We make handling equipment for electronics plants and sell it through dealers, who install and service it. They ask for a mobile base with a collaborative arm that fetches parts from shelves, carries them and loads machines.

1. Volume is about 150 a year. It is a premium product: reliability counts before price, but tooling must pay for itself at that number.
2. The six-axis arm handles 10 kg, tool included, out to at least 1,200 mm from its shoulder axis.
3. Tools mount on an ISO 9409-1-50-4-M6 flange. As delivered, the machine finds and grips parts up to 70 mm wide.
4. It carries 2,500 N of goods within the arm's reach, loaded by hand at no more than 700 mm above the floor.
5. With the arm folded it is at most 1,150 mm long and 800 mm wide, and turns round within a 1,300 mm aisle.
6. Empty, it weighs no more than 340 kg, for customers' goods lifts.
7. It drives at 1 m/s or more, fully laden, on indoor floors with dips and ridges of 10 mm.
8. It works six hours on a charge, and charges from a plug or unattended.
9. It works among people without a fence. It notices people all round and obstacles near the floor, and does not tip, wherever the arm reaches. ISO 3691-4 and ISO 10218-1 apply.
10. It must not build up static charge. The arm is to be protected to IP54.
11. After a stop, or with a flat battery, staff can push it away.
12. The operator has a hand-held unit with screen and stop button, which stows on the machine.
13. A dealer's technician can exchange any one arm joint on site with hand tools.

**Design reasoning**

**What the arm asks of everything else**

I start with the arm, because its moment sizes the joints, the foot and the base. I set the links at 647 and 600.5 mm and the wrist at 102.5 mm, which puts the tool flange 1,350 mm from the shoulder axis. The payload then asks 10 × 9.81 × 1.35 = 132 N m. I allow 3 kg for the upper arm, 5 kg for the elbow joint, 2.5 kg for elbow casting and forearm, 2 kg for each wrist joint and 0.4 kg for the tool end. Their weight adds about 147 N m, so the shoulder must hold 280 N m.

One joint size throughout would be simplest to stock, but it fails. A joint that gives 280 N m weighs about 10 kg. Three of those at the wrist add 24 × 9.81 × 1.3 = 306 N m, more than the shoulder can give. So I draw one joint design in three sizes: 152 mm across for J1 and J2, 120 for J3 and 80 for J4 to J6.

**The joint**

Each joint has a frameless motor and a hollow strain wave gear of 100 to 1, with crossed roller bearings in the gear unit. A planetary gear of that ratio needs several stages and leaves no straight hole for wires. At about 70 % efficiency the motors give:

- shoulder: 4 × 100 × 0.7 = 280 N m (rated 281, peak 433), against 280 needed
- elbow: 140 N m (peak 204), against about 120
- wrist: 35 N m (peak 54), which lets the load's centre lie about 200 mm beyond the flange

At full stretch the shoulder has no margin. A load whose centre lies further out must be handled closer in.

The brake is a sprung pin that drops between the points of a steel star when current fails. A star keyed to the rotor would send the whole shock into the gear, so mine slips between two lined washers. At the shoulder, 2 × 0.35 × 320 N × 18.5 mm = 4.1 N m at the rotor, or some 410 N m at the joint. That is above the load and below the gear's peak. A nut sets it to 4.2 N m at the rotor, and resets it after wear. That is 420 against 433 N m, so the spread of the linings' friction has to be measured, and the setting lowered if it reaches the peak. J1 holds no weight and has a lighter spring: 2 × 0.35 × 93 N × 18.5 mm = 1.2 N m, or 120 N m at the joint.

Joints must come apart on site. In a T-shaped housing, screws driven from the front cannot be reached once the neighbour is on. So ten hexagon screws stand ready in each socket, the next flange goes over them by keyholes and twists 11°, and an open spanner tightens them through a gap at the side. Ten M6 at 9 kN each, with friction 0.15 on a 64 mm radius, hold 860 N m against 433. One locating screw fixes the angle. A slit nylon ring and a rubber band close the gap.

The tightest of these connections is the forearm's root, where ten M3 carry the elbow's torque. At about 180 N m the outermost screw sees 2 × 180 / (10 × 0.033) = 1,090 N, against some 2,000 N of preload. It holds if the screws are tightened by torque spanner.

The links are 6061 tubes, 105 × 3 and 80 × 2.5 mm, with turned ends bonded in and cross pinned. Stress at the upper tube's root is about 10 MPa. I chose the sizes for stiffness: together the tubes sag about 1.3 mm at full stretch.

The 48 V pair and the CAN pair run through the hollow joints from board to board, so ±175° of travel only twists them. Camera and gripper leads follow outside in a 28 mm conduit held by two straps. The gripper opens to just under 80 mm and presses with 140 N.

**Keeping the base on the floor**

The worst case is the loaded arm stretched sideways. A castor swung inward stands 245 − 38 = 207 mm from the centre line. The 250 kg base and the 22 kg of arm near its foot resist with 2,668 N × 0.207 = 552 N m. The stretched part and its load ask 280 − 264 × 0.207 = 225 N m, so about 325 N m is left. An aluminium frame would weigh some 90 kg less and take over half of that away. I therefore weld the frame from S235: 10 mm bottom and middle plates, 6 mm webs, and square tube above. The 27 kg battery lies low at the end away from the arm.

The arm's foot is screwed through the deck into a 20 mm steel plate on the frame's rails. Goods stand in an aluminium profile rack on the other half of the deck, at 600 mm.

**Grip that grows with the load**

For the aisle I take two driven wheels at mid-length and four swivel castors, so the machine turns about its own middle. Rigidly mounted drive wheels would hang free over a dip. Plain sprung ones press equally hard, empty or laden: springs strong enough for the laden machine would carry 1,780 of the empty machine's 2,880 N and leave the castors too light to steady the arm.

So each drive wheel shares a rocker with the castor at the rack's end. The pivot lies 270 mm from the wheel and 85 from the castor, so the wheel takes 85/355 = 24 % of the pivot's load. A spring of 300 N adds 300 × 445/355 = 380 N. The two wheels carry about 42 % of the empty weight and 33 % of the laden. Stops allow 3.5°, or 16 mm at the wheel.

Each wheel has a 400 W braked gear motor. Their peak, 2 × 70 / 0.09 = 1,560 N, could brake the laden machine at 2.8 m/s², though at friction 0.5 the tyres slip at about 1.6. I estimate that the arm-end castors lift at about 3.0, which is close and has to be tested. So the drives brake with no more than 50 N m a wheel, or 2 × 50 / 0.09 / 550 = 2.0 m/s². The wheel brakes hold 2 N m at the motor, which gives 2 × 20 = 40 N m at the wheel.

**Seeing, stopping, charging**

Two 270° scanners look out from opposite corners through a slot round the body. Cables cross that slot in narrow bushes. Those at the ends each hide a few degrees from one scanner, in an area that the other covers. Contact edges on the skirts feel what lies lower. A safety controller stops the drives, then drops two contactors in series, and all brakes close. A small buffer battery can open the wheel brakes for pushing.

**Making 150 a year**

The joint housings and the elbow are sand cast in A356 and machined. 900 housings in four kinds do not pay for die casting tools. The end covers are thermoformed ABS from one tool for both ends, so the hand unit's recess has walls that slope 4° or more. Flat parts are laser cut, and side panels are bent steel. Joint caps and the hand unit's case are injection moulded and painted. Slide rings and wire guides are printed in nylon powder, without tools.

**Assembly and service**

The frame is welded, drilled and coated. Rockers, castors, battery and electrics follow, then skirts, panels and deck. The joints are built on the bench and twisted on from the foot outward. Side panels come off from outside to open the electrics. The battery slides out at the far end once skirt, rail and retaining bar are off.

**Against the brief**

1. Volume: not shown; the moulds and forming tools have to be costed against 150 machines a year. Reliability: not shown; the life of gears, linings and twisting wires has to be worked out and tested.
2. Reach: met, 1,350 mm to the flange. 10 kg at 1,200 mm: open, since 118 N m for the load and up to 147 for the arm make 265 of 281 N m, on estimated weights and efficiency. The arm has to be weighed and J2's lasting torque measured; if that falls short, J2 needs a larger gear and motor.
3. Flange: met. Parts of 70 mm: met, as the gripper opens to just under 80; finding them by camera is to be tested. The tool weighs under 2 kg, which leaves about 8 kg for the part. At friction 0.5 the pads hold 2 × 0.5 × 140 = 140 N against its 78 N, which allows only gentle moves; oily parts of that weight would slip. At friction 0.1 the pads hold 2 × 0.1 × 140 = 28 N, so the manual limits oily parts to half of that, 1.4 kg.
4. 2,500 N of goods: met if spread over the deck between the rack's posts, where 2,500 × 240 / 8 / 1,417 gives 53 MPa in the 5 mm sheet, which yields at about 190. Load hung on the rack itself is to be tested, since its posts stand 10 to 20 mm beside the bars below. Loading height: met, 622 mm over the rack's lower side rails for goods up to 158 mm high; taller ones go in from the arm's side, at 600 mm. Within the arm's reach: met, the rack's far corners lie some 720 mm from J1's axis.
5. Size: met for the base, 1,028 × 710 mm over switches and contact edges, or about 1,060 mm long with the loop of the hand unit's lead. Turning circle: met for the base, under 1,200 mm with that loop. A folded pose that keeps arm, tool and conduit within both limits has to be worked out.
6. Mass: met, about 294 kg.
7. Speed: met, 1.3 m/s. Uneven floor: 16 mm of wheel travel covers 10 mm, but the frame rests on four points and a castor may unload on a twisted floor; to be tested. Starting against a square 10 mm ridge, fully laden: missed, since the two castors at the rack's end, with some 1,200 N each, ask 2 × 1,200 × 0.75 = 1,800 N and the tyres grip with about 890. Such ridges must be taken with a run. After a stall the controller backs off and comes again at 0.5 m/s: 550 × 0.5² / 2 = 69 J against 2,400 × 0.01 = 24 J for the lift.
8. Six hours: 2,400 Wh allows 400 W on average; to be tested. Both ways of charging: met on the machine, by a socket and a contact plate; charger and dock stand outside it and are still to be chosen.
9. People: met for those on their feet, by two scanners that together see every side; missed for those who have fallen. Low obstacles: met, but only by touch; from full speed the laden machine runs on about 1.3² / (2 × 1.6) = 0.5 m, so it must go slowly where they may lie. People can fall anywhere, so each end needs a further safety laser scanner, low in its skirt, that stops the machine short of them. Its window among the switches, a mount that leaves the battery's way out free, and its field of view have to be worked out. The flanks only feel them, so the controller turns the machine at no more than 0.15 rad/s, or 0.08 m/s at the corners. Tipping: met at rest. Braking and both standards: to be tested. How hard arm and gripper may touch people is still open; their speeds and forces have to be worked out, then measured. The braked wheels resist only about 1,200 × 0.5 × 0.29 = 175 N m of turning on the spot, less than J1's peak, so the controller holds J1 to 120 N m. When current fails, a clutch like J2's would still give some 420 N m, so J1's slips at 120. The joint is marked, since at J2 it would let the arm fall. The stretched arm, with some 28 kg m and 34 kg m² about J1, then runs on from 1 m/s at the flange, or 0.74 rad/s, by 34 × 0.74² / (2 × 120) = 0.08 rad, which is 0.1 m; the controller lets it swing no faster. It also pushes its foot sideways, which adds 120 × 28 × 0.305 / 34 = 30 N m; whether the base then stays put is to be tested.
10. Static: met for the frame, which drains through antistatic castors, under 10 megohm; the ABS covers and the path through the arm's bearings are to be tested. ABS and PC-ABS insulate and keep their charge, so covers, skirts, joint caps and the hand unit's case have a dissipative paint. It runs on to the faces on which they rest, and the metal beneath is left bare. One of the 16 ways of the hand unit's lead earths its back. IP54: to be tested, since the rings leave 0.3 mm at each edge and the sealing is left to the lip seals of the gear units. The keyhole joints meet metal to metal, and need a seal designed before that test.
11. Pushing: the wheel brakes open even with a flat main battery; the force it takes to push the machine against its 20 to 1 gears is to be tested.
12. Hand unit: met; it hangs on two studs.
13. Joint exchange: met with hand tools, though everything outward of the joint comes off first; the time is to be tested.

**Open points**

- Not yet in the model that follows: skirt scanners, and seals for the arm's keyhole joints.
- They hold up its release.

design.py (build123d, millimetres) builds the pieces and their assembly, and ends with product, the parts list, where each made piece names the folder of its shop programs. Its other words: bodies: what moves as one, the first standing still; joins: how the copies of a body hold; joints: a tree, each at 0 in the pose drawn; stops: copies that meet at the end of a range; couples: gears, screws, belts and cables; rolls: how it runs on the floor; springs: their two ends; cables: drawn only; order: each copy with the way it comes from, and how far; show: about six seconds of the product at work; along: threaded on before the wire is fixed; carries: the load of its use; yearly: how many are made in a year; spec: the ratings, loads, sizes and flows of such a product; drives: what moves each axis; tools: tool points with their payload. Part 1 of 5:

FILE: design.py
"""Mobile manipulator: a differential-drive base that carries a six-axis 10 kg arm, a camera and a gripper."""

import functools
import math
from dataclasses import dataclass, replace

from build123d import *


ARM_Y = -305  # the foot, from the middle of the deck
SHOULDER_HEIGHT, SHOULDER_OFFSET = 163, 197
UPPER_ARM, ELBOW_OFFSET, FOREARM = 647, 123.5, 600.5
WRIST_OFFSET, WRIST_LENGTH, FLANGE_DISTANCE = 127.5, 102.5, 94
POSE = {"J1": 9, "J2": -7, "J3": 100, "J4": -3, "J5": 0, "J6": 180}
JOINT_RANGE, GEAR_RATIO = 175, 100


@dataclass(frozen=True)
class Module:
    """One size of joint. z runs along its axis toward the output, from the gear's seat; the branch points along +x."""
    name: str
    d: float  # housing
    wall: float
    branch_z: float  # seat to the branch's axis
    branch_x: float  # axis to the branch's face
    branch_d: float
    sleeve: float  # the housing reaches so far over the gear's flange
    cap_top: float  # seat to the top of the cap
    flange_d: float  # keyhole flange
    flange_t: float
    face: float  # seat to the keyhole flange's face
    lip: float
    hub_d: float
    hub_h: float
    key_r: float  # keyhole screws: circle, thread, length, the hole for the head
    key_m: int
    key_len: int
    key_hole: float
    lock_m: int  # locating screw
    lock_len: int
    gear_size: int  # strain wave gear
    gear_d: float
    gear_t: float
    gear_r: float
    gear_n: int
    gear_m: int
    gear_len: int
    body_d: float
    body_len: float
    out_z: float
    out_d: float
    out_r: float
    out_n: int
    out_pair: float  # the screws stand in pairs, so many degrees apart
    out_m: int
    out_len: int
    in_z: float
    in_d: float
    in_r: float
    in_m: int
    in_len: int
    gear_bore: float
    gear_grams: tuple
    stator_d: float  # frameless motor
    stack: float
    winding: float
    rim: float
    air_d: float
    rotor_bore: float
    motor_nm: float
    motor_rpm: int
    motor_grams: tuple
    phase_d: float  # each of its three PTFE leads
    clutch: tuple  # the brake's wave spring: turns, free height, newtons as set
    carrier_z: float  # seat to the bearing carrier
    carrier_t: float
    post_r: float  # standoffs
    post_m: int
    posts: tuple
    board_d: float
    core: "Core"
    rated: float  # the less of the gear's mean torque limit and what the motor gives through it without end
    peak: float  # the gear's limit for starting and stopping
    speed: float


@dataclass(frozen=True)
class Core:
    """What sits on a rotor's tail and runs through it. Shoulder and elbow share one set."""
    name: str
    tail_d: float
    tail_bore: float
    bearing: str
    bearing_d: float
    bearing_w: float
    inner_ring_d: float
    float_bore: float  # the wave washer behind the bearing's outer ring, its sheet, and its newtons as fitted
    float_sheet: float
    float_n: float
    wave_d: float  # the brake's wave spring, its height as set, and its strip
    wave_t: float
    wave_strip: float
    friction_d: float
    friction_t: float
    lining_bore: float
    star_r: float
    ring_d: float  # encoder rings
    tube_d: float
    tube_wall: float
    tube_flange_d: float
    steady: str  # the flanged ball bearing beside the output encoder's ring, and its bore
    journal_d: float
    wire_d: float  # the 48 V pair, PTFE: AWG 12 up to the elbow, AWG 16 after its fuse
    lead_hole: float  # in the carrier, one for each motor lead
    pole_pitch: float  # of the 48 V screw terminals

    @property
    def tail_seat_d(self):
        return self.tail_d - 2

    @property
    def tube_seat_d(self):
        return self.tube_d - 1

    @property
    def tube_bore(self):
        return self.tube_d - 2 * self.tube_wall

    @property
    def steady_d(self):
        return self.journal_d + 6

    @property
    def guide_d(self):
        return self.tube_bore - 1


BIG_CORE = Core(
    "Large", tail_d=25, tail_bore=20, bearing="6805", bearing_d=37, bearing_w=7, inner_ring_d=28.8, float_bore=31, float_sheet=0.55, float_n=60,
    wave_d=35, wave_t=2.5, wave_strip=0.35, friction_d=44, friction_t=1.5, lining_bore=30, star_r=32, ring_d=42,
    tube_d=18, tube_wall=2, tube_flange_d=40, steady="F6703", journal_d=17, wire_d=3, lead_hole=5, pole_pitch=11)
SMALL_CORE = Core(
    "Small", tail_d=17, tail_bore=13.2, bearing="6803", bearing_d=26, bearing_w=5, inner_ring_d=19.9, float_bore=21.4, float_sheet=0.35, float_n=40,
    wave_d=24, wave_t=2, wave_strip=0.2, friction_d=28, friction_t=1, lining_bore=20, star_r=24, ring_d=30,
    tube_d=12.5, tube_wall=1.5, tube_flange_d=30, steady="F6701", journal_d=12, wire_d=2, lead_hole=3, pole_pitch=5)
SHOULDER = Module(
    "Shoulder", d=152, wall=5, branch_z=80, branch_x=88, branch_d=149, sleeve=11, cap_top=165,
    flange_d=145, flange_t=8, face=29, lip=4, hub_d=105, hub_h=8, key_r=64, key_m=6, key_len=20, key_hole=12.4, lock_m=4, lock_len=20,
    gear_size=32, gear_d=147, gear_t=11, gear_r=66, gear_n=12, gear_m=5, gear_len=16, body_d=115, body_len=34.5, gear_bore=36, gear_grams=(2860, 900, 240),
    out_z=23, out_d=97, out_r=36, out_n=16, out_pair=22.5, out_m=6, out_len=16, in_z=43.5, in_d=54, in_r=22.5, in_m=4, in_len=35,
    stator_d=100, stack=25, winding=6, rim=2.5, air_d=75, rotor_bore=62, motor_nm=4, motor_rpm=2600, motor_grams=(760, 295), phase_d=2.8, clutch=(4, 4.5, 320),
    carrier_z=84, carrier_t=5, post_r=57, post_m=4, posts=(22, 25, 16), board_d=126, core=BIG_CORE, rated=281, peak=433, speed=150)
ELBOW = Module(
    "Elbow", d=120, wall=4.5, branch_z=57, branch_x=70, branch_d=117, sleeve=9, cap_top=129,
    flange_d=113, flange_t=6, face=24, lip=3, hub_d=79, hub_h=7, key_r=50, key_m=5, key_len=16, key_hole=10.4, lock_m=4, lock_len=16,
    gear_size=25, gear_d=115, gear_t=9, gear_r=51, gear_n=12, gear_m=4, gear_len=12, body_d=90, body_len=28.5, gear_bore=29, gear_grams=(1350, 430, 200),
    out_z=20, out_d=76, out_r=28.5, out_n=12, out_pair=30, out_m=5, out_len=12, in_z=34.5, in_d=42, in_r=17.75, in_m=3, in_len=25,
    stator_d=85, stack=18, winding=5.5, rim=2.2, air_d=63, rotor_bore=51, motor_nm=2, motor_rpm=2600, motor_grams=(430, 166), phase_d=2, clutch=(2, 4.3, 145),
    carrier_z=67, carrier_t=5, post_r=49, post_m=4, posts=(22, 13, 10), board_d=108, core=BIG_CORE, rated=140, peak=204, speed=150)
WRIST = Module(
    "Wrist", d=80, wall=3.5, branch_z=41.5, branch_x=45, branch_d=78, sleeve=0, cap_top=110,
    flange_d=75, flange_t=4, face=16, lip=2, hub_d=53, hub_h=5, key_r=33, key_m=3, key_len=10, key_hole=7.3, lock_m=3, lock_len=12,
    gear_size=17, gear_d=80, gear_t=6, gear_r=35.5, gear_n=8, gear_m=3, gear_len=8, body_d=62, body_len=29, gear_bore=19, gear_grams=(520, 150, 80),
    out_z=14, out_d=50, out_r=19, out_n=8, out_pair=26, out_m=3, out_len=8, in_z=35, in_d=32, in_r=12.75, in_m=3, in_len=16,
    stator_d=60, stack=10, winding=4.5, rim=1.8, air_d=43, rotor_bore=33, motor_nm=0.5, motor_rpm=4000, motor_grams=(140, 54), phase_d=1.5, clutch=(2, 3.5, 55),
    carrier_z=56, carrier_t=3, post_r=32, post_m=3, posts=(20, 12, 8), board_d=72, core=SMALL_CORE, rated=35, peak=54, speed=180)
STRETCH = WRIST_OFFSET - WRIST_LENGTH  # the first wrist joint is a wrist module in a longer housing
LONG_WRIST = replace(WRIST, branch_z=WRIST.branch_z + STRETCH, cap_top=WRIST.cap_top + STRETCH, posts=(20, 35, 10))
SWIVEL = replace(SHOULDER, name="Swivel", clutch=(2, 3.65, 93))  # J1 holds no weight: it is a shoulder module with a lighter clutch spring, and is marked

REAR_SLANT, CAP_WALL, CAP_FLOOR, DRAFT = 16, 2.2, 2, 0.7
GASKET, CAP_GAP = 3, 2  # the foam is stuck on the cap, and the housing's rim squeezes it by a third
SEAL_WASHERS = {3: (7, 3.2, 0.5), 4: (9, 4.3, 0.8)}  # under the cap's screws
COLLAR, COLLAR_DEPTHS, BLEND = 0.7, (0.05, 0.25), 0.06  # the barrel stands out so far in front of a curved crease; its least and most depth, and the branch's blend, by the barrel's diameter
KEYHOLES, KEY_START, KEY_TWIST, LOCK_ANGLE = 10, 18, 11, 81
LOCK_SLOT, LOCK_PLAY = 3, 0.1
KEY_WASHERS = {3: (7, 0.5), 5: (10, 1), 6: (12, 1.6)}  # captive on the keyhole screws, ISO 10644
INPUT_SCREWS, TUBE_SCREWS = 4, 4
POST_START, SOLENOID_ANGLE, READER_ANGLE, LEAD_ANGLES = 60, 120, 240, (18, 29, 40)
OUT_ANGLE, SIGNAL_SOCKETS = 120, {"output encoder": (82, 1), "motor encoder": (157, -1), "brake": (205, 1)}  # on the board: angle, and the way round that the socket looks
RIB_ANGLES, RIB_T = (-126, -90, -54, -18, 18, 54, 90, 126), 4  # a ring joins them; the wires pass through its gap
SHIM, LINING_T, STAR_T, STAR_POINTS, STAR_DEPTH, TAIL_FLAT = 1, 0.5, 2, 6, 6, 0.8  # pin brake and its slip clutch
NUT_T, NUT_PITCH, NUT_TRAVEL, NUT_SLOTS, NUT_SLOT = 3, 1, 1.5, 4, (1.5, 3)  # the nut that sets it, the thread ahead of it, and its spanner slots
FLOAT_T, FLOAT_FREE, FLOAT_BOSS = 1.5, 2.5, 2.5  # the rotor bearing's wave washer as fitted and free; the wall of the carrier's boss round it
STEADY_W, STEADY_FLANGE, STEADY_INNER, STEADY_WAVE_T = 4, (0.75, 0.8), 1.1, 1.2  # the tube's bearing: width, flange, inner ring's wall, wave washer
WAVES, STEADY_WAVE_SHEET, STEADY_WAVE_FREE = 3, 0.2, 2  # waves round a washer; sheet and free height of the tube bearing's washer
BALL_TRACK = (0.4, 2)  # depth and width of a bearing's groove
RING_HUB, RING_SCREW_ANGLE, RING_SCREW_LEN = 2, 195, 5  # the output encoder ring's hub wall and set screw
GUIDE_WALL, GUIDE_FLANGE, GUIDE_REACH, GUIDE_PLAY = 0.8, 1, 4, 0.1  # the wire guide reaches so far into the tube
TERMINAL_Z, TERMINAL_SETBACK = 4.2, 16  # the 48 V wires' level over the board; the incoming terminal, from the board's notch
SOLENOID_D, SOLENOID_LEN, PIN_D, PIN_STROKE = 12, 22, 4, 4
RING_T, READER_T, READER_PITCH, PLATE_T, BOARD_T = 4, 3.5, 9, 3, 1.6  # encoders and boards
READ_GAP, TUBE_OVER = 0.5, 1.5  # between ring and reader; the tube's end beyond its ring
TUBE_FLANGE_T, READER_LEAD_HOLE, BUSH_WALL, WIRE_BUSH_LEN, CAN_D, CAN_BEND = 2.5, 6, 0.6, 6, 1, 5
GROMMET_D, GROMMET_H, GROMMET_BORE, TIE_W, TIE_T = 13, 2.5, 6.6, 2.5, 1  # where the wires leave the last joint for the tool board
SLIDE_RING_T, BAND_T, BAND_SQUEEZE = 1, 1.3, 0.3
FIT, GLUE, PILOT = 0.03, 0.06, 0.9988  # on diameter: a slip fit, a bonded seat; a large pilot, as a share of its bore
BEARING_PRESS, RING_PRESS, BUSH_PRESS = 0.01, 0.02, 0.04  # on diameter: a ground seat m5, the motor encoder ring's ground seat n5, a bush s6
JOURNAL_PLAY = 0.006  # on diameter: the output tube's ground journal

FOOT_D, FOOT_T, FOOT_BOLT_R, FOOT_SOCKET_Z = 220, 12, 95, 30
FOOT_DOWEL, FOOT_DOWEL_LEN, DOWEL_SLOT = 8, 24, 10  # the second dowel of a pair stands in a slot that points at the first
UPPER_TUBE_D, UPPER_TUBE_WALL, FORE_TUBE_D, FORE_TUBE_WALL = 105, 3, 80, 2.5
FLARE, SPIGOT, BOND_LINE = 18, 25, 0.15
LINK_PIN, LINK_PIN_LEN, UPPER_PIN_ANGLE, FORE_PIN_ANGLE = 4, 8, 180, 270  # a cross pin clocks each end in its tube
DOME_H, DOME_R, DOME_WALL, ELBOW_REACH, ELBOW_ROOT_D = 92, 48, 5, 82, 90
TOOL_RING_T, TOOL_BOSS_H, TOOL_ROOM_D, TOOL_ROOM_H, TOOL_SCREWS, TOOL_SOCKET_ANGLE = 9, 6, 56, 14, 10, 162
TOOL_SPIGOT_D, TOOL_SPIGOT_H, SMALL_DOWEL, SMALL_DOWEL_LEN = 59, 2, 3, 8
ISO_D, ISO_R, ISO_PILOT, ISO_PILOT_DEPTH, ISO_DOWEL, ISO_ENGAGED = 63, 25, 31.5, 6, 6, 8  # tool flange ISO 9409-1-50-4-M6
TOOL_BOARD_D, TOOL_BOARD_R, PIN_RELIEF = 52, 22, (9, 3.2)  # the relief clears the pins of the board's 48 V socket
ISO_DOWEL_LEN, ISO_DOWEL_DEPTH, GRIPPER_PILOT_DEPTH, CENTRING_BORE, CAMERA_DOWEL_PITCH, CAMERA_SLOT = 20, 7, 4, 22, 46, 4
BRACKET_T, CAMERA_X, CAMERA_SIZE, CAMERA_H, CAMERA_PITCH, LENS_D, LENS_LEN = 8, 105, 58, 52, 42, 32, 24
GRIPPER_W, GRIPPER_DEPTH, GRIPPER_H, RAIL_LEN, RAIL_H, GRIPPER_HOLES = 60, 44, 78, 98, 36, (36, 58)
JAW_X, JAW_STROKE, JAW_LEN, JAW_W, JAW_H, JAW_PITCH = 32, 40, 24, 20, 6, 9
JAW_RACK, PINION_R = 5, 6
FINGER_LEN, FINGER_T, FINGER_FOOT = 52, 7, 6
PAD_LEN, PAD_T = 30, 2
CONDUIT_D, UPPER_STRAP_W, FORE_STRAP_W, STRAP_T = 28, 16, 36, 2
HOLDER_AT, HOLDER_H, HOLDER_LEN, HOLDER_WALL, HOLDER_PITCH = (58, -12), 19, 28, 2.5, 16  # the conduit's end, on the camera bracket
UPPER_STRAP, FORE_STRAP = (-74, -20, 385), (22, -56, 455)  # the conduit's middle at each strap, on its link

# ---- Base
LENGTH, WIDTH, DECK_Z, DECK_T = 1000, 700, 600, 5
BOW_X, BOW_R, CORNER_Y, CORNER_R = 185, 300, 420, 125  # the bowed ends
SEAM_Y, SEAM = 350, 1
BODY_Z, EDGE_IN, EDGE_DOWN, EDGE_R = 252, 40, 24, 10
SKIRT_Z, SKIRT_TOP, SKIRT_IN, SKIRT_EDGE = 30.5, 208, 3, 12
CONTACT_H, CONTACT_T, CONTACT_R = 20, 8, 6  # the black contact edge on the skirts' lower rim
CONTACT_HOLE, CONTACT_LEAD_X, CONTACT_LEAD_Z, WEB_HOLE_Y = 5, 110, 46, -170  # its leads
COVER_T, SHEET_T, BEND_R = 3, 1.5, 2
RUN_OUT = 20  # a formed end runs on so far past its upper and lower trim lines
RECESS_DEPTH, RECESS_MOUTH, RECESS_FLOOR = 55, (219, 280, 558), (210, 300, 554)  # half width, lower and upper edge
RECESS_R, RECESS_EDGE = 12, 7
WINDOW, WINDOW_R = (300, 170, 430), 6.5  # the opening behind the panel: width, height, middle
PANEL_T, PANEL_SCREW_X, PANEL_SCREW_Z, PANEL_HOLE = 3, 193, (330, 450), 6.6
SIDE_FITTING_X, SIDE_FITTING_Z = 263, (394, 487)
PORT_X, PORT_Z, LEAD_HOLE = -185, (378, 524), (193, 385)
LEAD_D, GRIP_HOLE = 7, 10
METER_W, METER_H, METER_Z = 86, 52, 151
SKIRT_FITTINGS = ((-98, 152), (-98, 92), (0, 95))
PENDANT_W, PENDANT_H, PENDANT_T, PENDANT_WALL, PENDANT_X, PENDANT_Z = 344, 240, 44, 3, 10, 425
SCREEN_W, SCREEN_H, SCREEN_AT = 246, 185, (-3, -5)
PENDANT_CORNERS, PENDANT_DRAFT = (22, 45), 1  # upper and lower
PENDANT_STOP, PENDANT_POWER = (146, 88), (-150, 91)
ENABLE_Y, TERMINALS_AT, TERMINALS = 5, (95, -55), (18, 56, 12)
STUD_NECK, STUD_PLAY, STUD_HEAD, STUD_LEN, PENDANT_LIFT = 8, 0.3, 13, 10, 7  # the pendant hangs on two studs
PENDANT_BOSSES, PENDANT_MOUNTS, SCREEN_EARS = (316, 100), (200, 0, 0, 70), (274, 60)
FAN, FAN_X, FAN_PITCH = 120, 70, 105

# Frame and running gear
BOTTOM_Z, BOTTOM_T, MIDDLE_Z, MIDDLE_T, FLOOR_T = 32, 10, 198, 10, 4
KEEL_X, KEEL_Y, WING_X, WING_Y = 154, 490, 342, 235
WEB_X, WEB_T, WEB_Y, BULKHEAD_Y = 144, 6, 385, 56
TUBE, TUBE_WALL, FRAME_X, FRAME_Y, BAR_T = 40, 3, 200, 340, 20
POST_YS, RAIL_Y, CROSS_BAR_YS = (-FRAME_Y, -130, FRAME_Y), 370, (60, FRAME_Y)
ARM_PLATE = ((120, -420), (220, -360), (220, -110))
ARM_PLATE_SCREW_YS, ARM_PLATE_DOWEL_Y, ARM_PLATE_DOWEL_LEN = (-340, -235, -130), -290, 30
PLUG_WELD, PLUG_WELD_YS, PLUG_WELD_XS = (40, 12), (-285, -185, -75, 25, 125, 205, 285), (-130, 0, 130)
DECK_SCREWS = [(s * 160, y) for s in (-1, 1) for y in (-160, *CROSS_BAR_YS)]
SIDE_SCREW_YS, SIDE_TOP_X, SIDE_BOTTOM_X, SIDE_SCREW_Y, SIDE_SCREW_Z = (-280, 0, 280), 292, 252, 335, 285
SKIRT_SCREW_X, SKIRT_SCREW_YS = 330, (-205, 205)
SKIRT_RAIL, SKIRT_RAIL_XS, SKIRT_RAIL_BOLTS = (200, 30, 30), (-80, 0, 80), ((-50, -3), (50, -3))
COVER_BRACKET, DUCT_D, DUCT_BORE, DUCT_TAPER = 16, 30, 25.6, 1.1
SKIRT_DUCT, BATTERY_DUCT, WHEEL_DUCT = (0, -405), (45, 405), (110, 28)
CASTOR_X, CASTOR_Y, FAR_CASTOR_Y = 245, 335, 355
BOX_W, BOX_WALL, BOX_END = 100, 8, 305
WHEEL_D, WHEEL_W, TRACK, TYRE_T, HUB_WEB, HUB_RIM = 180, 50, 580, 7.5, 12, 8
TYRE_KEY, TYRE_KEY_DEPTH, TYRE_GROOVE_ZS, TYRE_POCKETS = 8, 2.5, (9, 41), 12  # the tyre's hold on its hub
SWING_X, SWING_T, SPRING_Y, SWING_ANGLE = 242, 20, -90, 3.5  # a rocker, from the drive wheel to the far castor
PIVOT_Y, PIVOT_Z = 270, 150  # beyond the rack's middle, so that the load stands inside the frame's support; above the castor's swing
BELLY_R, PIVOT_DEPTH, HORN_R, BELLY_SLOT, CASTOR_PAD = 41, 52, 12, 80, (106, 88, 10)
JACK_PAD, JACK_PAD_Y = (100, 48, 6), 460
PIVOT_D, PIVOT_BUSH_D, PIVOT_BUSH_LEN = 25, 32, 40  # bush ISO 4379
CLEVIS_W, CLEVIS_LEN, CLEVIS_GAP, CLEVIS_FLOOR, CLEVIS_CROWN = 70, 60, PIVOT_BUSH_LEN + 0.2, 18, 10
GEARBOX_D, GEARBOX_LEN, GEARBOX_PILOT, GEARBOX_R, OUTPUT_D, OUTPUT_R, SERVO, SERVO_LEN = 76, 72, 52, 32, 46, 16, 60, 125
BELLY_SLOT_X = SWING_X - SWING_T / 2 - GEARBOX_LEN - SERVO_LEN - 10  # the keel is open up to beyond each servo's end
SPRING_D, SPRING_WIRE, SPRING_COILS, SPRING_FREE, SEAT_T, SPRING_LEDGE = 36, 4, 9, 124, 4, 10
BATTERY, BATTERY_BOLT_X, BATTERY_HANDLE, BATTERY_HANDLE_Z = (280, 320, 150), 110, (200, 56, 12), 34
RETAINER, RETAINER_LUG = (360, 40, 6), 30
SCANNER_AT, SCANNER_EARS = (270, -392), 74
CONDUIT_AT, GLAND_AT = (172, -420), (222, -398)
ELECTRICS = {  # on the floor plate: size, place, name as sold, grams
    "Controller": ((240, 180, 80), (0, -190), "fanless robot controller 24 V 60 W, 3 CAN, RS-485, 4 Ethernet, inertial unit", 3400),
    "Wheel drive": ((110, 80, 36), (-85, -40), "servo drive 48 V 15 A, 30 A peak, CAN, two-channel safe torque off, brake output with a 24 V forced-release input that works unpowered", 450),
    "Converter": ((130, 80, 45), (-75, 150), "DC converter 48 V to 24 V 360 W", 800),
    "Safety controller": ((110, 80, 70), (85, 150), "two-channel safety controller 24 V, with 8k2 edge inputs, contactor feedback, timers and relay outputs 5 A", 420),
    "Contactor": ((50, 46, 62), (-125, 245), "DC contactor 48 V 100 A, 24 V coil, with mirror contact", 380),
    "Precharge resistor": ((50, 22, 16), (-125, 206), "wirewound resistor 10 ohm 50 W, aluminium case", 40),
    "Precharge relay": ((50, 22, 40), (-30, 206), "relay module with force-guided contacts, 1 NO 60 V 8 A and 1 NC, 24 V coil", 60),
    "Release battery": ((110, 46, 70), (-80, -310), "buffer battery module 24 V 1.5 Ah, lithium iron phosphate, with charger, protection board, thermistor and 3 A fuse", 520),
    "Fuse": ((60, 30, 32), (125, 290), "fuse 58 V 40 A, slow, in holder", 90),
    "Brake resistor": ((130, 34, 22), (-75, 297), "braking resistor 5 ohm 200 W, aluminium case, with thermal switch", 330),
    "Lead reel": ((100, 50, 100), (100, -310), "spring cable reel with ratchet, 16-way slip ring with one way joined to its feet, and terminals, 24 V 2 A, for 3 m of pendant lead", 900),
    "Router": ((90, 56, 30), (100, 235), "wireless router 24 V 6 W", 280),
}
SECOND_UNIT = {"Wheel drive": (85, -40), "Contactor": (-30, 245)}
POWER_BOARD, POWER_BOARD_AT, POWER_BOARD_HOLES, POWER_BOARD_LIFT = (170, 90), (0, 55), (158, 78), 10
POWER_TERMINALS = {"battery plus": (-58, -16), "battery minus": (-58, 16), "to contactors": (-40, -22), "from contactors": (-17, -20), "charger": (-18.5, 26), "converter": (-18.5, 14),
                   "left wheel": (11, -21), "right wheel": (31, -21), "arm": (51, -21), "resistor": (70, -21), "24 V": (-1.5, 13), "controller": (14, 28), "safety": (27, 28), "router": (40, 28), "fans": (53, 28), "gripper": (66, 28)}
PROFILE, RACK_X, RACK_YS, RACK_HEIGHTS = 20, 180, (110, 380), (200, 380)

# Heavy swivel castor 100, as sold
CASTOR_D = 100  # wheel diameter
CASTOR_W = 38  # tread width
CASTOR_H = 128  # total height, floor to plate top
CASTOR_PL = 100  # plate length
CASTOR_PW = 85  # plate width
CASTOR_PT = 5  # plate thickness
CASTOR_HX = 80  # bolt holes apart, along the plate's length
CASTOR_HY = 60  # bolt holes apart, along its width
CASTOR_HOLE = 9  # bolt hole
CASTOR_OFF = 38  # axle behind the swivel axis
CASTOR_HUB = 44  # hub length, between the fork's legs
CASTOR_AXLE = 12  # axle bolt
CASTOR_T = 4  # fork sheet thickness
CASTOR_RACE = 64  # diameter of the swivel bearing
CASTOR_RH = 10  # height of the swivel bearing

# ---- Screws: coarse pitch, clearance hole, head of ISO 4762, counterbore, flats of ISO 4017 and of standoffs
PITCH = {2: 0.4, 2.5: 0.45, 3: 0.5, 4: 0.7, 5: 0.8, 6: 1, 8: 1.25, 10: 1.5}
CLEAR = {2: 2.4, 2.5: 2.9, 3: 3.4, 4: 4.5, 5: 5.5, 6: 6.6, 8: 9, 10: 11}
HEAD = {2: 3.8, 2.5: 4.5, 3: 5.5, 4: 7, 5: 8.5, 6: 10, 8: 13, 10: 16}
COUNTERBORE = {3: 6.2, 4: 8, 5: 10, 6: 11}
FLATS, HEX_HEAD = {3: 5.5, 4: 7, 5: 8, 6: 10, 8: 13}, {3: 2, 5: 3.5, 6: 4, 8: 5.3}
STUD, CLINCH_HOLE = {3: 8, 4: 12}, 6.4  # a standoff's stud; the hole for a clinch nut M5
PANEL_NUTS = {12: (14, 2), 16: (19, 2.5), 22: (25, 3)}  # flats, thickness
CIRCLIPS = {25: (23.9, 1.2, 4.4, 3, 2, 4, 4.2)}  # DIN 471 by shaft: groove, thickness, height of the lugs, width of the back, plier hole, width of a lug, gap
UP, DOWN = (Align.CENTER, Align.CENTER, Align.MIN), (Align.CENTER, Align.CENTER, Align.MAX)
FLIP = Rot(180, 0, 0)


# ---- Helpers
def polar(r, angle):
    return r * math.cos(math.radians(angle)), r * math.sin(math.radians(angle))


def circle_of(r, count, start=0):
    return [polar(r, start + 360 * k / count) for k in range(count)]


def grid(dx, dy, x=0, y=0):
    return sorted({(x + i * dx / 2, y + j * dy / 2) for i in (-1, 1) for j in (-1, 1)})


def at_height(points, z):
    return [(x, y, z) for x, y in points]


def frame(origin, x, z):
    return Plane(origin, x_dir=x, z_dir=z).location


def chamfered(points):
    """Corners (r, z) of a turned section; (r, z, c) is a corner with a chamfer c."""
    out = []
    for before, corner, after in zip(points[-1:] + points[:-1], points, points[1:] + points[:1]):
        for other in (before, after) if len(corner) > 2 else (None,):
            share = corner[2] / math.dist(corner[:2], other[:2]) if other else 0
            out.append(tuple(c + (o - c) * share for c, o in zip(corner[:2], other or corner)))
    return out


def section(points):
    with BuildSketch(Plane.XZ) as sketch:
        Polygon(*chamfered(points), align=None)
    return sketch.sketch


def turned(points):
    with BuildPart() as part:
        revolve(section(points), Axis.Z)
    return part.part


def ring(outer, inner, length):
    with BuildPart() as part:
        with BuildSketch():
            Circle(outer / 2)
            Circle(inner / 2, mode=Mode.SUBTRACT)
        extrude(amount=length)
    return part.part


def tap_depths(m, engaged):
    """How deep a blind hole is tapped and drilled for a screw that enters so far."""
    return round(engaged + 1.5 * PITCH[m], 2), round(engaged + 3 * PITCH[m] + 0.2, 2)


@functools.cache
def tapped(m, engaged):
    """A blind tapped hole, from z = 0 downward, with the drill's point."""
    (thread, depth), core = tap_depths(m, engaged), (m - PITCH[m]) / 2
    return turned([(0, 0), (m / 2, 0), (m / 2, -thread), (core, -thread), (core, -depth), (0, -depth - 0.6 * core)])


def sunk_d(m):
    return round(2.24 * m, 2)


def threads(m, points, z0, z1, male=False, pitch=None):
    return [{"male": male, "d": m, "pitch": pitch or PITCH[m], "from": [x, y, z0], "to": [x, y, z1]} for x, y in points]


# ---- Joint modules: sizes that follow from the others
def pilot(r):
    return round(PILOT * r, 2)


def stack_end(m):
    return m.in_z + 2 + m.stack


def carrier_back(m):
    return m.carrier_z + m.carrier_t


def room_r(m):
    return m.stator_d / 2 - m.rim


def spanner_gap(m):
    return m.face - m.flange_t - m.gear_t


def gear_grip(m):
    return m.gear_t - m.gear_m - 0.4


def out_seat(m):
    """The floor of the keyhole flange's counterbores, from its face."""
    return m.hub_h - m.out_m - 0.4


def levels(m):
    """How far behind the seat the encoder plate, the drive board and the cap's bosses begin."""
    plate = carrier_back(m) + m.posts[0]
    board = plate + PLATE_T + m.posts[1]
    return plate, board, board + BOARD_T + m.posts[2]


def tube_length(m):
    return m.face + m.hub_h + levels(m)[0] + PLATE_T + READER_T + READ_GAP + RING_T + TUBE_OVER


def post_places(m):
    return circle_of(m.post_r, 3, POST_START)


def key_places(m, twist=0):
    return circle_of(m.key_r, KEYHOLES, KEY_START + twist)


def gear_places(m):
    return circle_of(m.gear_r, m.gear_n, 180 / m.gear_n)


def output_places(m):
    return [p for s in (-1, 1) for p in circle_of(m.out_r, m.out_n // 2, s * m.out_pair / 2)]


def tube_screw_places(core):
    return circle_of(core.tube_flange_d / 2 - 4.6, TUBE_SCREWS, 45)


def reader_places(core):
    middle = Rot(0, 0, READER_ANGLE) * Pos(core.ring_d / 2 + 4, 0)
    return [tuple((middle * Pos(0, s * READER_PITCH / 2)).position)[:2] for s in (-1, 1)]


def reader_lead_place(core):
    return polar(core.ring_d / 2 + 12, READER_ANGLE)


def lead_places(m):
    return [polar(room_r(m) - m.core.lead_hole / 2 - 1, angle) for angle in LEAD_ANGLES]


def branch_socket(m):
    """A socket's frame lies in its face, with z pointing into it."""
    return frame((m.branch_x, 0, -m.branch_z), (0, 0, 1), (-1, 0, 0))


def lock_frame(m):
    """The locating screw's mouth in a socket, with z pointing outward."""
    return Rot(0, 0, LOCK_ANGLE) * frame((m.branch_d / 2, 0, m.hub_h / 2), (0, 0, 1), (1, 0, 0))


def rear_plane(m, back=0):
    """The housing's slanted rear rim; its normal points forward."""
    middle = m.branch_z + m.branch_d / 2 + 3 - m.d / 2 * math.tan(math.radians(REAR_SLANT))
    return (Pos(0, 0, -middle) * Rot(0, REAR_SLANT, 0) * Plane.XY).offset(-back)


@functools.cache
def socket_cuts(m):
    """What is machined into every socket: the pilot inside its lip, ten tapped holes, and the locating screw's hole."""
    r = m.flange_d / 2
    with BuildPart() as cuts:
        revolve(section([(0, 0), (r, 0), (r, 0.4 - m.lip), (r + 0.4, -m.lip), (0, -m.lip)]), Axis.Z)
        with Locations(*[Pos(*p) * FLIP for p in key_places(m)]):
            add(tapped(m.key_m, m.key_len - m.flange_t))
        with Locations(lock_frame(m) * Pos(0, 0, 2)):
            Cylinder(m.lock_m / 2, (m.branch_d - m.hub_d) / 2 + 2, align=DOWN)
    return cuts.part


@functools.cache
def keyhole_cuts(m):
    """Ten keyholes through the rim, and the locating slot in the hub."""
    with BuildPart() as cuts:
        with BuildSketch():
            for k in range(KEYHOLES):
                SlotArc(CenterArc((0, 0), m.key_r, KEY_START + 360 * k / KEYHOLES, KEY_TWIST, mode=Mode.PRIVATE), CLEAR[m.key_m])
            with Locations(*key_places(m, KEY_TWIST)):
                Circle(m.key_hole / 2)
        extrude(amount=-m.flange_t)
        with BuildSketch():
            with Locations(Rot(0, 0, LOCK_ANGLE) * Pos(m.hub_d / 2, 0)):
                SlotOverall(2 * LOCK_SLOT, m.lock_m + LOCK_PLAY)
        extrude(amount=m.hub_h)
    return cuts.part


def housing_skin(m, stock=0):
    """The T-shaped outside: barrel and branch with their blend, and the collar round the gear's screws; cut off on the slant."""
    r, (least, most) = m.d / 2 + COLLAR, [m.sleeve - share * m.d for share in COLLAR_DEPTHS]
    with BuildPart() as collar:
        with Locations((0, 0, m.sleeve + stock)):
            Cylinder(r, m.d, rotation=(0, 0, 180), align=DOWN)
        with BuildSketch(Plane.XZ):
            with BuildLine():
                ThreePointArc((-r - 1, least), (0, most), (r + 1, least))
                Polyline((r + 1, least), (r + 1, m.d), (-r - 1, m.d), (-r - 1, least))
            make_face()
        extrude(amount=m.d, both=True, mode=Mode.INTERSECT)
    with BuildPart() as skin:
        with Locations((0, 0, -m.branch_z)):
            Cylinder(m.d / 2, 2 * m.cap_top, rotation=(0, 0, 180))
        with Locations(branch_socket(m) * Pos(0, 0, -m.lip - stock)):
            Cylinder(m.branch_d / 2, m.branch_x + m.lip + stock, align=UP)
        fillet(skin.edges(Select.NEW), BLEND * m.d)
        split(bisect_by=Plane.XY.offset(m.sleeve + stock), keep=Keep.BOTTOM)
        split(bisect_by=rear_plane(m, stock), keep=Keep.TOP)
        add(collar.part)
    return skin.part


def branch_pocket(m, out=0):
    """The cored hollow of the branch, ribbed, down to the wall round gear and motor."""
    r = m.hub_d / 2 + 1.5
    with BuildPart() as pocket:
        with Locations(branch_socket(m) * Pos(0, 0, -m.lip - out)):
            Cylinder(r, m.branch_x + m.lip + out, align=UP)
        with BuildSketch(Plane(branch_socket(m)).offset(m.hub_h + 2)):
            SlotArc(CenterArc((0, 0), r / 2, RIB_ANGLES[0], RIB_ANGLES[-1] - RIB_ANGLES[0], mode=Mode.PRIVATE), RIB_T)
            with Locations(*[Rot(0, 0, a) * Pos(r / 2, 0) for a in RIB_ANGLES]):
                Rectangle(r, RIB_T, align=(Align.MIN, Align.CENTER))
        extrude(amount=m.branch_x, mode=Mode.SUBTRACT)
        Cylinder(m.body_d / 2 + m.wall, 2 * m.cap_top, rotation=(0, 0, 180), mode=Mode.SUBTRACT)
    return pocket.part


def housing_bores(m):
    """Radius and floor of each bore from the front: gear, stator, windings."""
    return [(m.body_d / 2, -m.body_len - 1), (m.stator_d / 2, -stack_end(m)), (room_r(m), -m.carrier_z)]


def housing(m):
    (gear, gear_z), (stator, stator_z), (room, room_z) = housing_bores(m)
    mouth = [(0, m.sleeve), (m.gear_d / 2 + 0.3, m.sleeve), (m.gear_d / 2 + 0.3, 0)] if m.sleeve else [(0, 0)]
    inside = [*mouth, (gear + 0.5, 0), (gear, -0.5), (gear, gear_z), (stator + 0.4, gear_z), (stator, gear_z - 0.4), (stator, stator_z), (room, stator_z),
              (room, room_z), (m.d / 2 - m.wall, room_z), (m.d / 2 - m.wall, -m.cap_top), (0, -m.cap_top)]
    with BuildPart() as part:
        add(housing_skin(m))
        add(branch_pocket(m), mode=Mode.SUBTRACT)
        add(turned(inside), rotation=(0, 0, 180), mode=Mode.SUBTRACT)
        with Locations(branch_socket(m)):
            add(socket_cuts(m), mode=Mode.SUBTRACT)
        with Locations(*gear_places(m)):
            add(tapped(m.gear_m, m.gear_len - gear_grip(m)), mode=Mode.SUBTRACT)
        with Locations(*[Pos(*p, -m.carrier_z) * FLIP for p in post_places(m)]):
            add(tapped(m.post_m, STUD[m.post_m] - m.carrier_t), mode=Mode.SUBTRACT)
    return part.part


def cap_form(m, wall):
    """The solid inside a cap, wall under its skin. It is as wide as the housing at its deepest."""
    depth = m.cap_top + rear_plane(m).origin.Z + m.d / 2 * math.tan(math.radians(REAR_SLANT))
    with BuildPart() as part:
        with BuildSketch(Plane.XY.offset(depth - m.cap_top)):
            Circle(m.d / 2 - wall)
        extrude(amount=wall - depth, taper=DRAFT)
        fillet(part.faces().sort_by(Axis.Z)[0].edges(), 0.08 * m.d - wall)
    return part.part


def cap_seats(m):
    """The three screw seats."""
    seat, bore, r = levels(m)[2], SEAL_WASHERS[m.post_m][0] / 2 + 0.2, CLEAR[m.post_m] / 2
    return [Pos(*p) * turned([(0, -seat), (r, -seat), (r, -seat - CAP_FLOOR), (bore, -seat - CAP_FLOOR), (bore + 0.1, -m.cap_top), (0, -m.cap_top)]) for p in post_places(m)]


def cap(m):
    boss = SEAL_WASHERS[m.post_m][0] / 2 + 1.8
    with BuildPart() as room:
        add(cap_form(m, CAP_WALL))
        with Locations(*at_height(post_places(m), -levels(m)[2])):
            Cone(boss + 0.2, boss, 10, align=DOWN, mode=Mode.SUBTRACT)
    with BuildPart() as part:
        add(cap_form(m, 0))
        add([room.part, *cap_seats(m)], mode=Mode.SUBTRACT)
        split(bisect_by=rear_plane(m, CAP_GAP), keep=Keep.BOTTOM)
    return part.part


def gasket(m):
    long = 1 / math.cos(math.radians(REAR_SLANT))
    with BuildPart() as part:
        with BuildSketch():
            Ellipse(m.d / 2 * long, m.d / 2)
            Ellipse((m.d / 2 - m.wall + 0.4) * long, m.d / 2 - m.wall + 0.4, mode=Mode.SUBTRACT)
        extrude(amount=GASKET)
    return part.part


def flange_section(m):
    core, rim, hub, seat = m.core, pilot(m.flange_d / 2), m.hub_d / 2, m.out_z - m.face
    bore, recess = core.tube_d / 2 + 0.5, core.tube_flange_d / 2
    return [(bore, seat), (m.out_d / 2, seat), (m.out_d / 2, -m.flange_t, 0.4), (rim, -m.flange_t, 0.3), (rim, 0, 0.4), (hub, 0), (hub, m.hub_h, 0.5),
            (recess, m.hub_h, 0.3), (recess, m.hub_h - TUBE_FLANGE_T), (bore, m.hub_h - TUBE_FLANGE_T)]


def keyhole_flange(m):
    with BuildPart() as part:
        revolve(section(flange_section(m)), Axis.Z)
        add(keyhole_cuts(m), mode=Mode.SUBTRACT)
        with Locations(*at_height(output_places(m), m.hub_h)):
            CounterBoreHole(CLEAR[m.out_m] / 2, COUNTERBORE[m.out_m] / 2, m.hub_h - out_seat(m))
        with Locations(*tube_screw_places(m.core)):
            Hole(3 / 2)  # M3
    return part.part


def tube_flange_section(core):
    r, bore = (core.tube_flange_d - FIT) / 2, (core.tube_seat_d + GLUE) / 2
    return [(bore, -TUBE_FLANGE_T, 0.2), (r, -TUBE_FLANGE_T, 0.3), (r, 0), (bore, 0)]


def tube_flange(core):
    with BuildPart() as part:
        revolve(section(tube_flange_section(core)), Axis.Z)
        with Locations(*tube_screw_places(core)):
            CounterSinkHole(CLEAR[3] / 2, sunk_d(3) / 2, counter_sink_angle=90)
    return part.part


def tube_seats(m, stock=0):
    """Radius and length of the step at each end: for the flange, and for bearing and encoder ring, which meet no shoulder."""
    return (m.core.tube_seat_d / 2, TUBE_FLANGE_T), ((m.core.journal_d - JOURNAL_PLAY) / 2 + stock, 2 + PLATE_T + READER_T + READ_GAP + RING_T + TUBE_OVER)


def output_tube(m):
    (front, front_len), (rear, rear_len) = tube_seats(m)
    r, bore, end = m.core.tube_d / 2, m.core.tube_bore / 2, tube_length(m)
    return turned([(bore, 0, 0.3), (front, 0, 0.3), (front, front_len), (r, front_len), (r, end - rear_len), (rear, end - rear_len), (rear, end, 0.3), (bore, end, 0.3)])


def wire_guide(m):
    """It hangs in the drive board, with its flange on z = 0, and reaches into the output tube: the wires lie on it, and the tube's mouth turns round it."""
    r, end = (m.core.guide_d - GUIDE_PLAY) / 2, tube_length(m) - m.face - m.hub_h - levels(m)[1] - BOARD_T - GUIDE_REACH
    with BuildPart() as part:
        revolve(section([(r - GUIDE_WALL, end), (r, end), (r, 0), (r + GUIDE_FLANGE, 0), (r + GUIDE_FLANGE, GUIDE_FLANGE), (r - GUIDE_WALL, GUIDE_FLANGE)]), Axis.Z)
        for side, size in ((-1, GUIDE_FLANGE), (0, GUIDE_WALL / 2)):
            fillet(part.faces().sort_by(Axis.Z)[side].inner_wires()[0].edges(), size)
    return part.part


def star_back(m):
    return carrier_back(m) + SHIM + m.core.friction_t + LINING_T + STAR_T


def nut_level(m):
    return star_back(m) + LINING_T + m.core.friction_t + m.core.wave_t


def tail_end(m):
    return levels(m)[0] - READER_T - READ_GAP


def tail_thread(m):
    return RING_T - tail_end(m), NUT_TRAVEL - nut_level(m)


def bearing_seat(m):
    return -carrier_back(m) - SHIM / 2, m.core.bearing_w - carrier_back(m)


def shaft_section(m, stock=0):
    core, collar, seat, journal = m.core, m.rotor_bore / 2 + 2.5, (m.rotor_bore - GLUE) / 2, (m.core.tail_d + BEARING_PRESS) / 2 + stock
    shoulder, (behind, bearing), tail, ring_seat = core.inner_ring_d / 2 - 0.3, bearing_seat(m), (core.tail_d - FIT) / 2, (core.tail_seat_d + RING_PRESS) / 2 + stock
    return [(core.tail_bore / 2, -tail_end(m), 0.2), (ring_seat, -tail_end(m), 0.3), (ring_seat, RING_T - tail_end(m)), (tail, RING_T - tail_end(m), 0.5),
            (tail, behind - 1), (journal, behind), (journal, bearing), (shoulder, bearing), (shoulder, -stack_end(m)), (seat, -stack_end(m), 0.4),
            (seat, -m.in_z - 2), (collar, -m.in_z - 2), (collar, 2 - m.in_z, 0.3), (m.in_d / 2, 2 - m.in_z, 0.4), (m.in_d / 2, -m.in_z), (core.tail_bore / 2, -m.in_z)]


def rotor_shaft(m):
    with BuildPart() as part:
        revolve(section(shaft_section(m)), Axis.Z)
        with Locations(*circle_of(m.in_r, INPUT_SCREWS, 45)):
            Hole(CLEAR[m.in_m] / 2)
        with Locations((m.core.tail_d / 2 - TAIL_FLAT, 0, -carrier_back(m) - SHIM / 2)):  # the flat that drives the two friction washers
            Box(2 * TAIL_FLAT, m.core.tail_d, m.carrier_z, align=(Align.MIN, Align.CENTER, Align.MAX), mode=Mode.SUBTRACT)
    return part.part


def carrier_section(m):
    """The gear locates the rotor. The tail bearing's outer ring slides in this seat, on a wave washer that takes up the lengths between them."""
    back, seat, spigot, lip = -carrier_back(m), (m.core.bearing_d + FIT) / 2, pilot(room_r(m)), m.core.float_bore / 2
    front, floor, r, boss = back + m.core.bearing_w + 1, back + m.core.bearing_w + FLOAT_T, m.post_r + 0.5 + m.post_m, m.core.bearing_d / 2 + FLOAT_BOSS
    return [(seat, back, 0.3), (r, back, 0.3), (r, -m.carrier_z, 0.3), (spigot, -m.carrier_z), (spigot, front, 0.5), (boss, front), (boss, floor + 1, 0.3),
            (lip, floor + 1), (lip, floor), (seat, floor)]


def carrier(m):
    with BuildPart() as part:
        revolve(section(carrier_section(m)), Axis.Z)
        with Locations(*post_places(m)):
            Hole(CLEAR[m.post_m] / 2)
        with Locations(*lead_places(m)):  # the motor's three leads
            Hole(m.core.lead_hole / 2)
    return part.part


def brake_star(core):
    """Its bore is round. Held by the pin, it slips between the linings of the two friction washers."""
    root = core.star_r - STAR_DEPTH
    with BuildPart() as part:
        with BuildSketch():
            Circle(root)
            with PolarLocations(root, STAR_POINTS, start_angle=30):
                RectangleRounded(2 * STAR_DEPTH - 1, 6, 1)
            Circle(core.tail_d / 2 + 0.1, mode=Mode.SUBTRACT)
        extrude(amount=STAR_T)
    return part.part


def friction_washer(core):
    with BuildPart() as part:
        with BuildSketch():
            Circle(core.friction_d / 2)
            with BuildSketch(mode=Mode.SUBTRACT):
                Circle(core.tail_d / 2 + 0.1)
                split(bisect_by=Plane.YZ.offset(core.tail_d / 2 - TAIL_FLAT + 0.1), keep=Keep.BOTTOM)
        extrude(amount=core.friction_t)
    return part.part


def brake_nut(core):
    """It is turned onto the wave spring until the star slips at 1.2 N m (J1), 4.2 (J2), 1.9 (elbow) or 0.45 (wrist), and then gets thread locker.
    At J2 and J3 that is 1.5 times what the rated load asks at full reach, and under the gear's peak."""
    r, (depth, width) = core.wave_d / 2 + 0.5, NUT_SLOT
    with BuildPart() as part:
        with BuildSketch():
            Circle(r)
            with PolarLocations(r, NUT_SLOTS):
                Rectangle(2 * depth, width, mode=Mode.SUBTRACT)
            Circle(core.tail_d / 2, mode=Mode.SUBTRACT)  # M25 x 1 or M17 x 1
        extrude(amount=NUT_T)
    return part.part


def solenoid_place(core):
    return polar(core.star_r - PIN_D / 2, SOLENOID_ANGLE)


def notch_x(m):
    return m.post_r - 6


def encoder_plate(m):
    with BuildPart() as part:
        with BuildSketch():
            Circle(m.post_r + 1 + m.post_m)
            split(bisect_by=Plane.YZ.offset(notch_x(m)), keep=Keep.BOTTOM)  # the wires pass here
            Circle((m.core.steady_d + FIT) / 2, mode=Mode.SUBTRACT)
            with Locations(*post_places(m)):
                Circle(CLEAR[m.post_m] / 2, mode=Mode.SUBTRACT)
            with Locations(*reader_places(m.core)):
                Circle(CLEAR[2.5] / 2, mode=Mode.SUBTRACT)
            with Locations(reader_lead_place(m.core)):
                Circle(READER_LEAD_HOLE / 2, mode=Mode.SUBTRACT)
            with Locations(solenoid_place(m.core)):
                Circle(SOLENOID_D / 2, mode=Mode.SUBTRACT)  # M12 x 1
        extrude(amount=PLATE_T)
    return part.part


def drive_board(m):
    with BuildPart() as part:
        with BuildSketch():
            Circle(m.board_d / 2)
            split(bisect_by=Plane.YZ.offset(notch_x(m)), keep=Keep.BOTTOM)
            Circle(m.core.guide_d / 2, mode=Mode.SUBTRACT)
            with Locations(*post_places(m)):
                Circle(m.post_m / 2 + 0.1, mode=Mode.SUBTRACT)
            with Locations(*phase_places(m)):
                Circle((3 if m.core is BIG_CORE else 1.75) / 2, mode=Mode.SUBTRACT)
        extrude(amount=BOARD_T)
    return part.part


def out_radius(m):
    return 27 if m.core is BIG_CORE else 18


def board_terminals(m):
    """Where the leads meet a drive board, in its own frame. The 48 V pairs end in screw terminals, so that each wire goes through the tubes by itself,
    ready crimped: a ring lug on the large boards, a ferrule on a wrist's. The plugs of brake and encoders lie flat on the underside, at its edge."""
    big = m.core is BIG_CORE
    return {"in": (notch_x(m) - TERMINAL_SETBACK, 0 if big else 14), "out": polar(out_radius(m), OUT_ANGLE), "motor": (8, -22) if big else (3, -16),
            "CAN in": (notch_x(m) - 6, -13 if big else 3), "CAN out": (-15, 0) if big else (12, 0),
            **{name: polar(m.board_d / 2 - 8, angle) for name, (angle, _) in SIGNAL_SOCKETS.items()}}


def phase_places(m):
    (x, y), step = board_terminals(m)["motor"], 7 if m.core is BIG_CORE else 5.2
    return [(x, y + step), (x, y), (x, y - step)]


def cover_length(m):
    return spanner_gap(m) + m.flange_t - m.lip - 0.6


def slide_ring(m):
    with BuildPart() as part:
        add(ring(m.flange_d + 2 * SLIDE_RING_T, m.flange_d, cover_length(m)))
        Box(m.flange_d, 0.8, 2 * m.face, align=(Align.MIN, Align.CENTER, Align.CENTER), mode=Mode.SUBTRACT)  # slit, to spring it on
    return part.part


def band(m):
    bore = m.flange_d + 2 * (SLIDE_RING_T - BAND_SQUEEZE)
    return ring(bore + 2 * BAND_T, bore, cover_length(m))


# ---- The joints' own pieces, size by size
def make_shoulder_housing():
    return housing(SHOULDER)


def make_shoulder_cap():
    return cap(SHOULDER)


def make_shoulder_gasket():
    return gasket(SHOULDER)


def make_shoulder_keyhole_flange():
    return keyhole_flange(SHOULDER)


def make_shoulder_output_tube():
    return output_tube(SHOULDER)


def make_shoulder_rotor_shaft():
    return rotor_shaft(SHOULDER)


def make_shoulder_carrier():
    return carrier(SHOULDER)


def make_shoulder_encoder_plate():
    return encoder_plate(SHOULDER)


def make_shoulder_drive_board():
    return drive_board(SHOULDER)


def make_shoulder_slide_ring():
    return slide_ring(SHOULDER)


def make_shoulder_band():
    return band(SHOULDER)


def make_elbow_housing():
    return housing(ELBOW)


def make_elbow_cap():
    return cap(ELBOW)

def make_elbow_gasket():
    return gasket(ELBOW)


def make_elbow_keyhole_flange():
    return keyhole_flange(ELBOW)


def make_elbow_output_tube():
    return output_tube(ELBOW)


def make_elbow_rotor_shaft():
    return rotor_shaft(ELBOW)


def make_elbow_carrier():
    return carrier(ELBOW)


def make_elbow_encoder_plate():
    return encoder_plate(ELBOW)


def make_elbow_drive_board():
    return drive_board(ELBOW)


def make_elbow_slide_ring():
    return slide_ring(ELBOW)


def make_elbow_band():
    return band(ELBOW)


def make_wrist_housing():
    return housing(WRIST)


def make_wrist_cap():
    return cap(WRIST)


def make_wrist_gasket():
    return gasket(WRIST)


def make_wrist_keyhole_flange():
    return keyhole_flange(WRIST)


def make_wrist_output_tube():
    return output_tube(WRIST)


def make_wrist_rotor_shaft():
    return rotor_shaft(WRIST)


def make_wrist_carrier():
    return carrier(WRIST)


def make_wrist_encoder_plate():
    return encoder_plate(WRIST)


def make_wrist_drive_board():
    return drive_board(WRIST)


def make_wrist_slide_ring():
    return slide_ring(WRIST)


def make_wrist_band():
    return band(WRIST)


def make_long_wrist_housing():
    return housing(LONG_WRIST)


def make_shoulder_wire_guide():
    return wire_guide(SHOULDER)


def make_elbow_wire_guide():
    return wire_guide(ELBOW)


def make_wrist_wire_guide():
    return wire_guide(WRIST)


def make_long_wrist_wire_guide():
    return wire_guide(LONG_WRIST)


def make_large_brake_nut():
    return brake_nut(BIG_CORE)


def make_small_brake_nut():
    return brake_nut(SMALL_CORE)


def make_large_tube_flange():
    return tube_flange(BIG_CORE)


def make_large_brake_star():
    return brake_star(BIG_CORE)


def make_large_friction_washer():
    return friction_washer(BIG_CORE)


def make_small_friction_washer():
    return friction_washer(SMALL_CORE)


def make_small_tube_flange():
    return tube_flange(SMALL_CORE)


def make_small_brake_star():
    return brake_star(SMALL_CORE)


# ---- Bought parts of a joint
def gear_case(m):
    body, shaft = (m.body_d - FIT) / 2, m.gear_bore / 2 + 3.4
    with BuildPart() as part:
        revolve(section([(shaft, -m.body_len), (body, -m.body_len, 0.8), (body, 0), (m.gear_d / 2, 0), (m.gear_d / 2, m.gear_t, 0.5),
                         (m.out_d / 2 + 0.4, m.gear_t), (m.out_d / 2 + 0.4, -6), (shaft, -6)]), Axis.Z)
        with Locations(*at_height(gear_places(m), m.gear_t)):
            CounterBoreHole(CLEAR[m.gear_m] / 2, COUNTERBORE[m.gear_m] / 2, m.gear_t - gear_grip(m), m.gear_t)
    return part.part


def gear_output(m):
    r, shaft = (m.out_d - FIT) / 2, m.gear_bore / 2 + 3.4
    with BuildPart() as part:
        revolve(section([(shaft, -5.7), (r, -5.7), (r, m.out_z, 0.5), (shaft, m.out_z)]), Axis.Z)
        with Locations(*at_height(output_places(m), m.out_z)):
            Hole(m.out_m / 2, 2 * m.out_m)
    return part.part


def gear_input(m):
    bore, end = m.gear_bore / 2, (m.in_d - FIT) / 2
    with BuildPart() as part:
        revolve(section([(bore, -m.in_z), (end, -m.in_z, 0.4), (end, -m.body_len - 0.4), (bore + 3, -m.body_len - 0.4), (bore + 3, m.out_z - 3), (bore, m.out_z - 3)]), Axis.Z)
        with Locations(*at_height(circle_of(m.in_r, INPUT_SCREWS, 45), -m.in_z)):
            Cylinder(m.in_m / 2, m.in_z - m.body_len - 0.5, align=UP, mode=Mode.SUBTRACT)
    return part.part


def stator(m):
    r, air, coil = (m.stator_d - GLUE) / 2, m.air_d / 2, room_r(m) - 1
    return turned([(air, 0), (air + 1, 0), (air + 1, -m.winding, 1), (coil, -m.winding, 1), (coil, 0), (r, 0), (r, m.stack), (coil, m.stack),
                   (coil, m.stack + m.winding, 1), (air + 1, m.stack + m.winding, 1), (air + 1, m.stack), (air, m.stack)])


def magnet_rotor(m):
    return ring(m.air_d - 1.2, m.rotor_bore, m.stack)


def ball_track(r, width, play=0):
    """The row of balls is drawn as a rib of the outer ring that runs in the inner ring's groove."""
    depth, half = BALL_TRACK[0], BALL_TRACK[1] / 2 - play
    return [(r, width), (r, width / 2 + half), (r - depth, width / 2 + half), (r - depth, width / 2 - half), (r, width / 2 - half), (r, 0)]


def bearing_inner(core):
    return turned([(core.tail_d / 2, 0), (core.tail_d / 2, core.bearing_w), *ball_track(core.inner_ring_d / 2, core.bearing_w)])


def bearing_outer(core):
    return turned([(core.bearing_d / 2, 0), (core.bearing_d / 2, core.bearing_w), *ball_track(core.inner_ring_d / 2 + 0.1, core.bearing_w, 0.02)])


def circlip(shaft):
    groove, t, lug, back, hole, wide, gap = CIRCLIPS[shaft]
    inner, across = groove / 2, gap / 2 + wide / 2
    down = math.sqrt((inner + lug - hole) ** 2 - across ** 2)
    with BuildPart() as part:
        with BuildSketch() as flat:
            with Locations((0, 0.2 * back)):
                Circle(inner + 0.8 * back)  # off centre: the ring thins toward its lugs
            with Locations((-across, -0.6 * inner), (across, -0.6 * inner)):
                Rectangle(wide, inner + lug, align=(Align.CENTER, Align.MAX))
            Circle(inner + lug, mode=Mode.INTERSECT)
            Circle(inner, mode=Mode.SUBTRACT)
            Rectangle(gap, inner + 2 * lug, align=(Align.CENTER, Align.MAX), mode=Mode.SUBTRACT)
            fillet(flat.vertices(), 0.15 * back)
            with Locations((-across, -down), (across, -down)):
                Circle(hole / 2, mode=Mode.SUBTRACT)  # for the pliers
        extrude(amount=t)
    return part.part


def waved_ring(outer, inner, thickness, height):
    """A wave washer, pressed to that height."""
    rise = (height - thickness) / 2
    rims = [Edge.make_spline([(*polar(d / 2, a), rise + rise * math.cos(math.radians(WAVES * a))) for a in range(0, 360, 10)], periodic=True) for d in (inner, outer)]
    with BuildPart() as part:
        extrude(Face.make_surface_from_curves(*rims), amount=thickness, dir=(0, 0, 1))
    return part.part


def wave_spring(m):
    """Its turns lie nested, and are drawn as one."""
    return waved_ring(m.core.wave_d, m.core.tail_d + 0.5, m.clutch[0] * m.core.wave_strip, m.core.wave_t)


def brake_lining(core):
    return ring(core.friction_d, core.lining_bore, LINING_T)


def rotor_wave_washer(core):
    return waved_ring(core.bearing_d - 0.4, core.float_bore, core.float_sheet, FLOAT_T)


def tube_wave_washer(core):
    """Between the encoder ring's hub and the tube bearing's inner ring, it takes the play out of the balls."""
    return waved_ring(core.journal_d + 2 * STEADY_INNER, core.journal_d + 0.2, STEADY_WAVE_SHEET, STEADY_WAVE_T)


def motor_encoder_ring(core):
    with BuildPart() as part:
        add(ring(core.ring_d, core.tail_seat_d, RING_T))
        with PolarLocations((core.tail_d + core.ring_d) / 4 - 1, 2):  # M2.5, for a puller
            Hole(2.5 / 2)
    return part.part


def ring_screw(r):
    """A frame on the axis of the output encoder ring's set screw, at that radius, with z pointing outward."""
    return Rot(0, 0, RING_SCREW_ANGLE) * frame((r, 0, RING_T / 2), (0, 0, 1), (1, 0, 0))
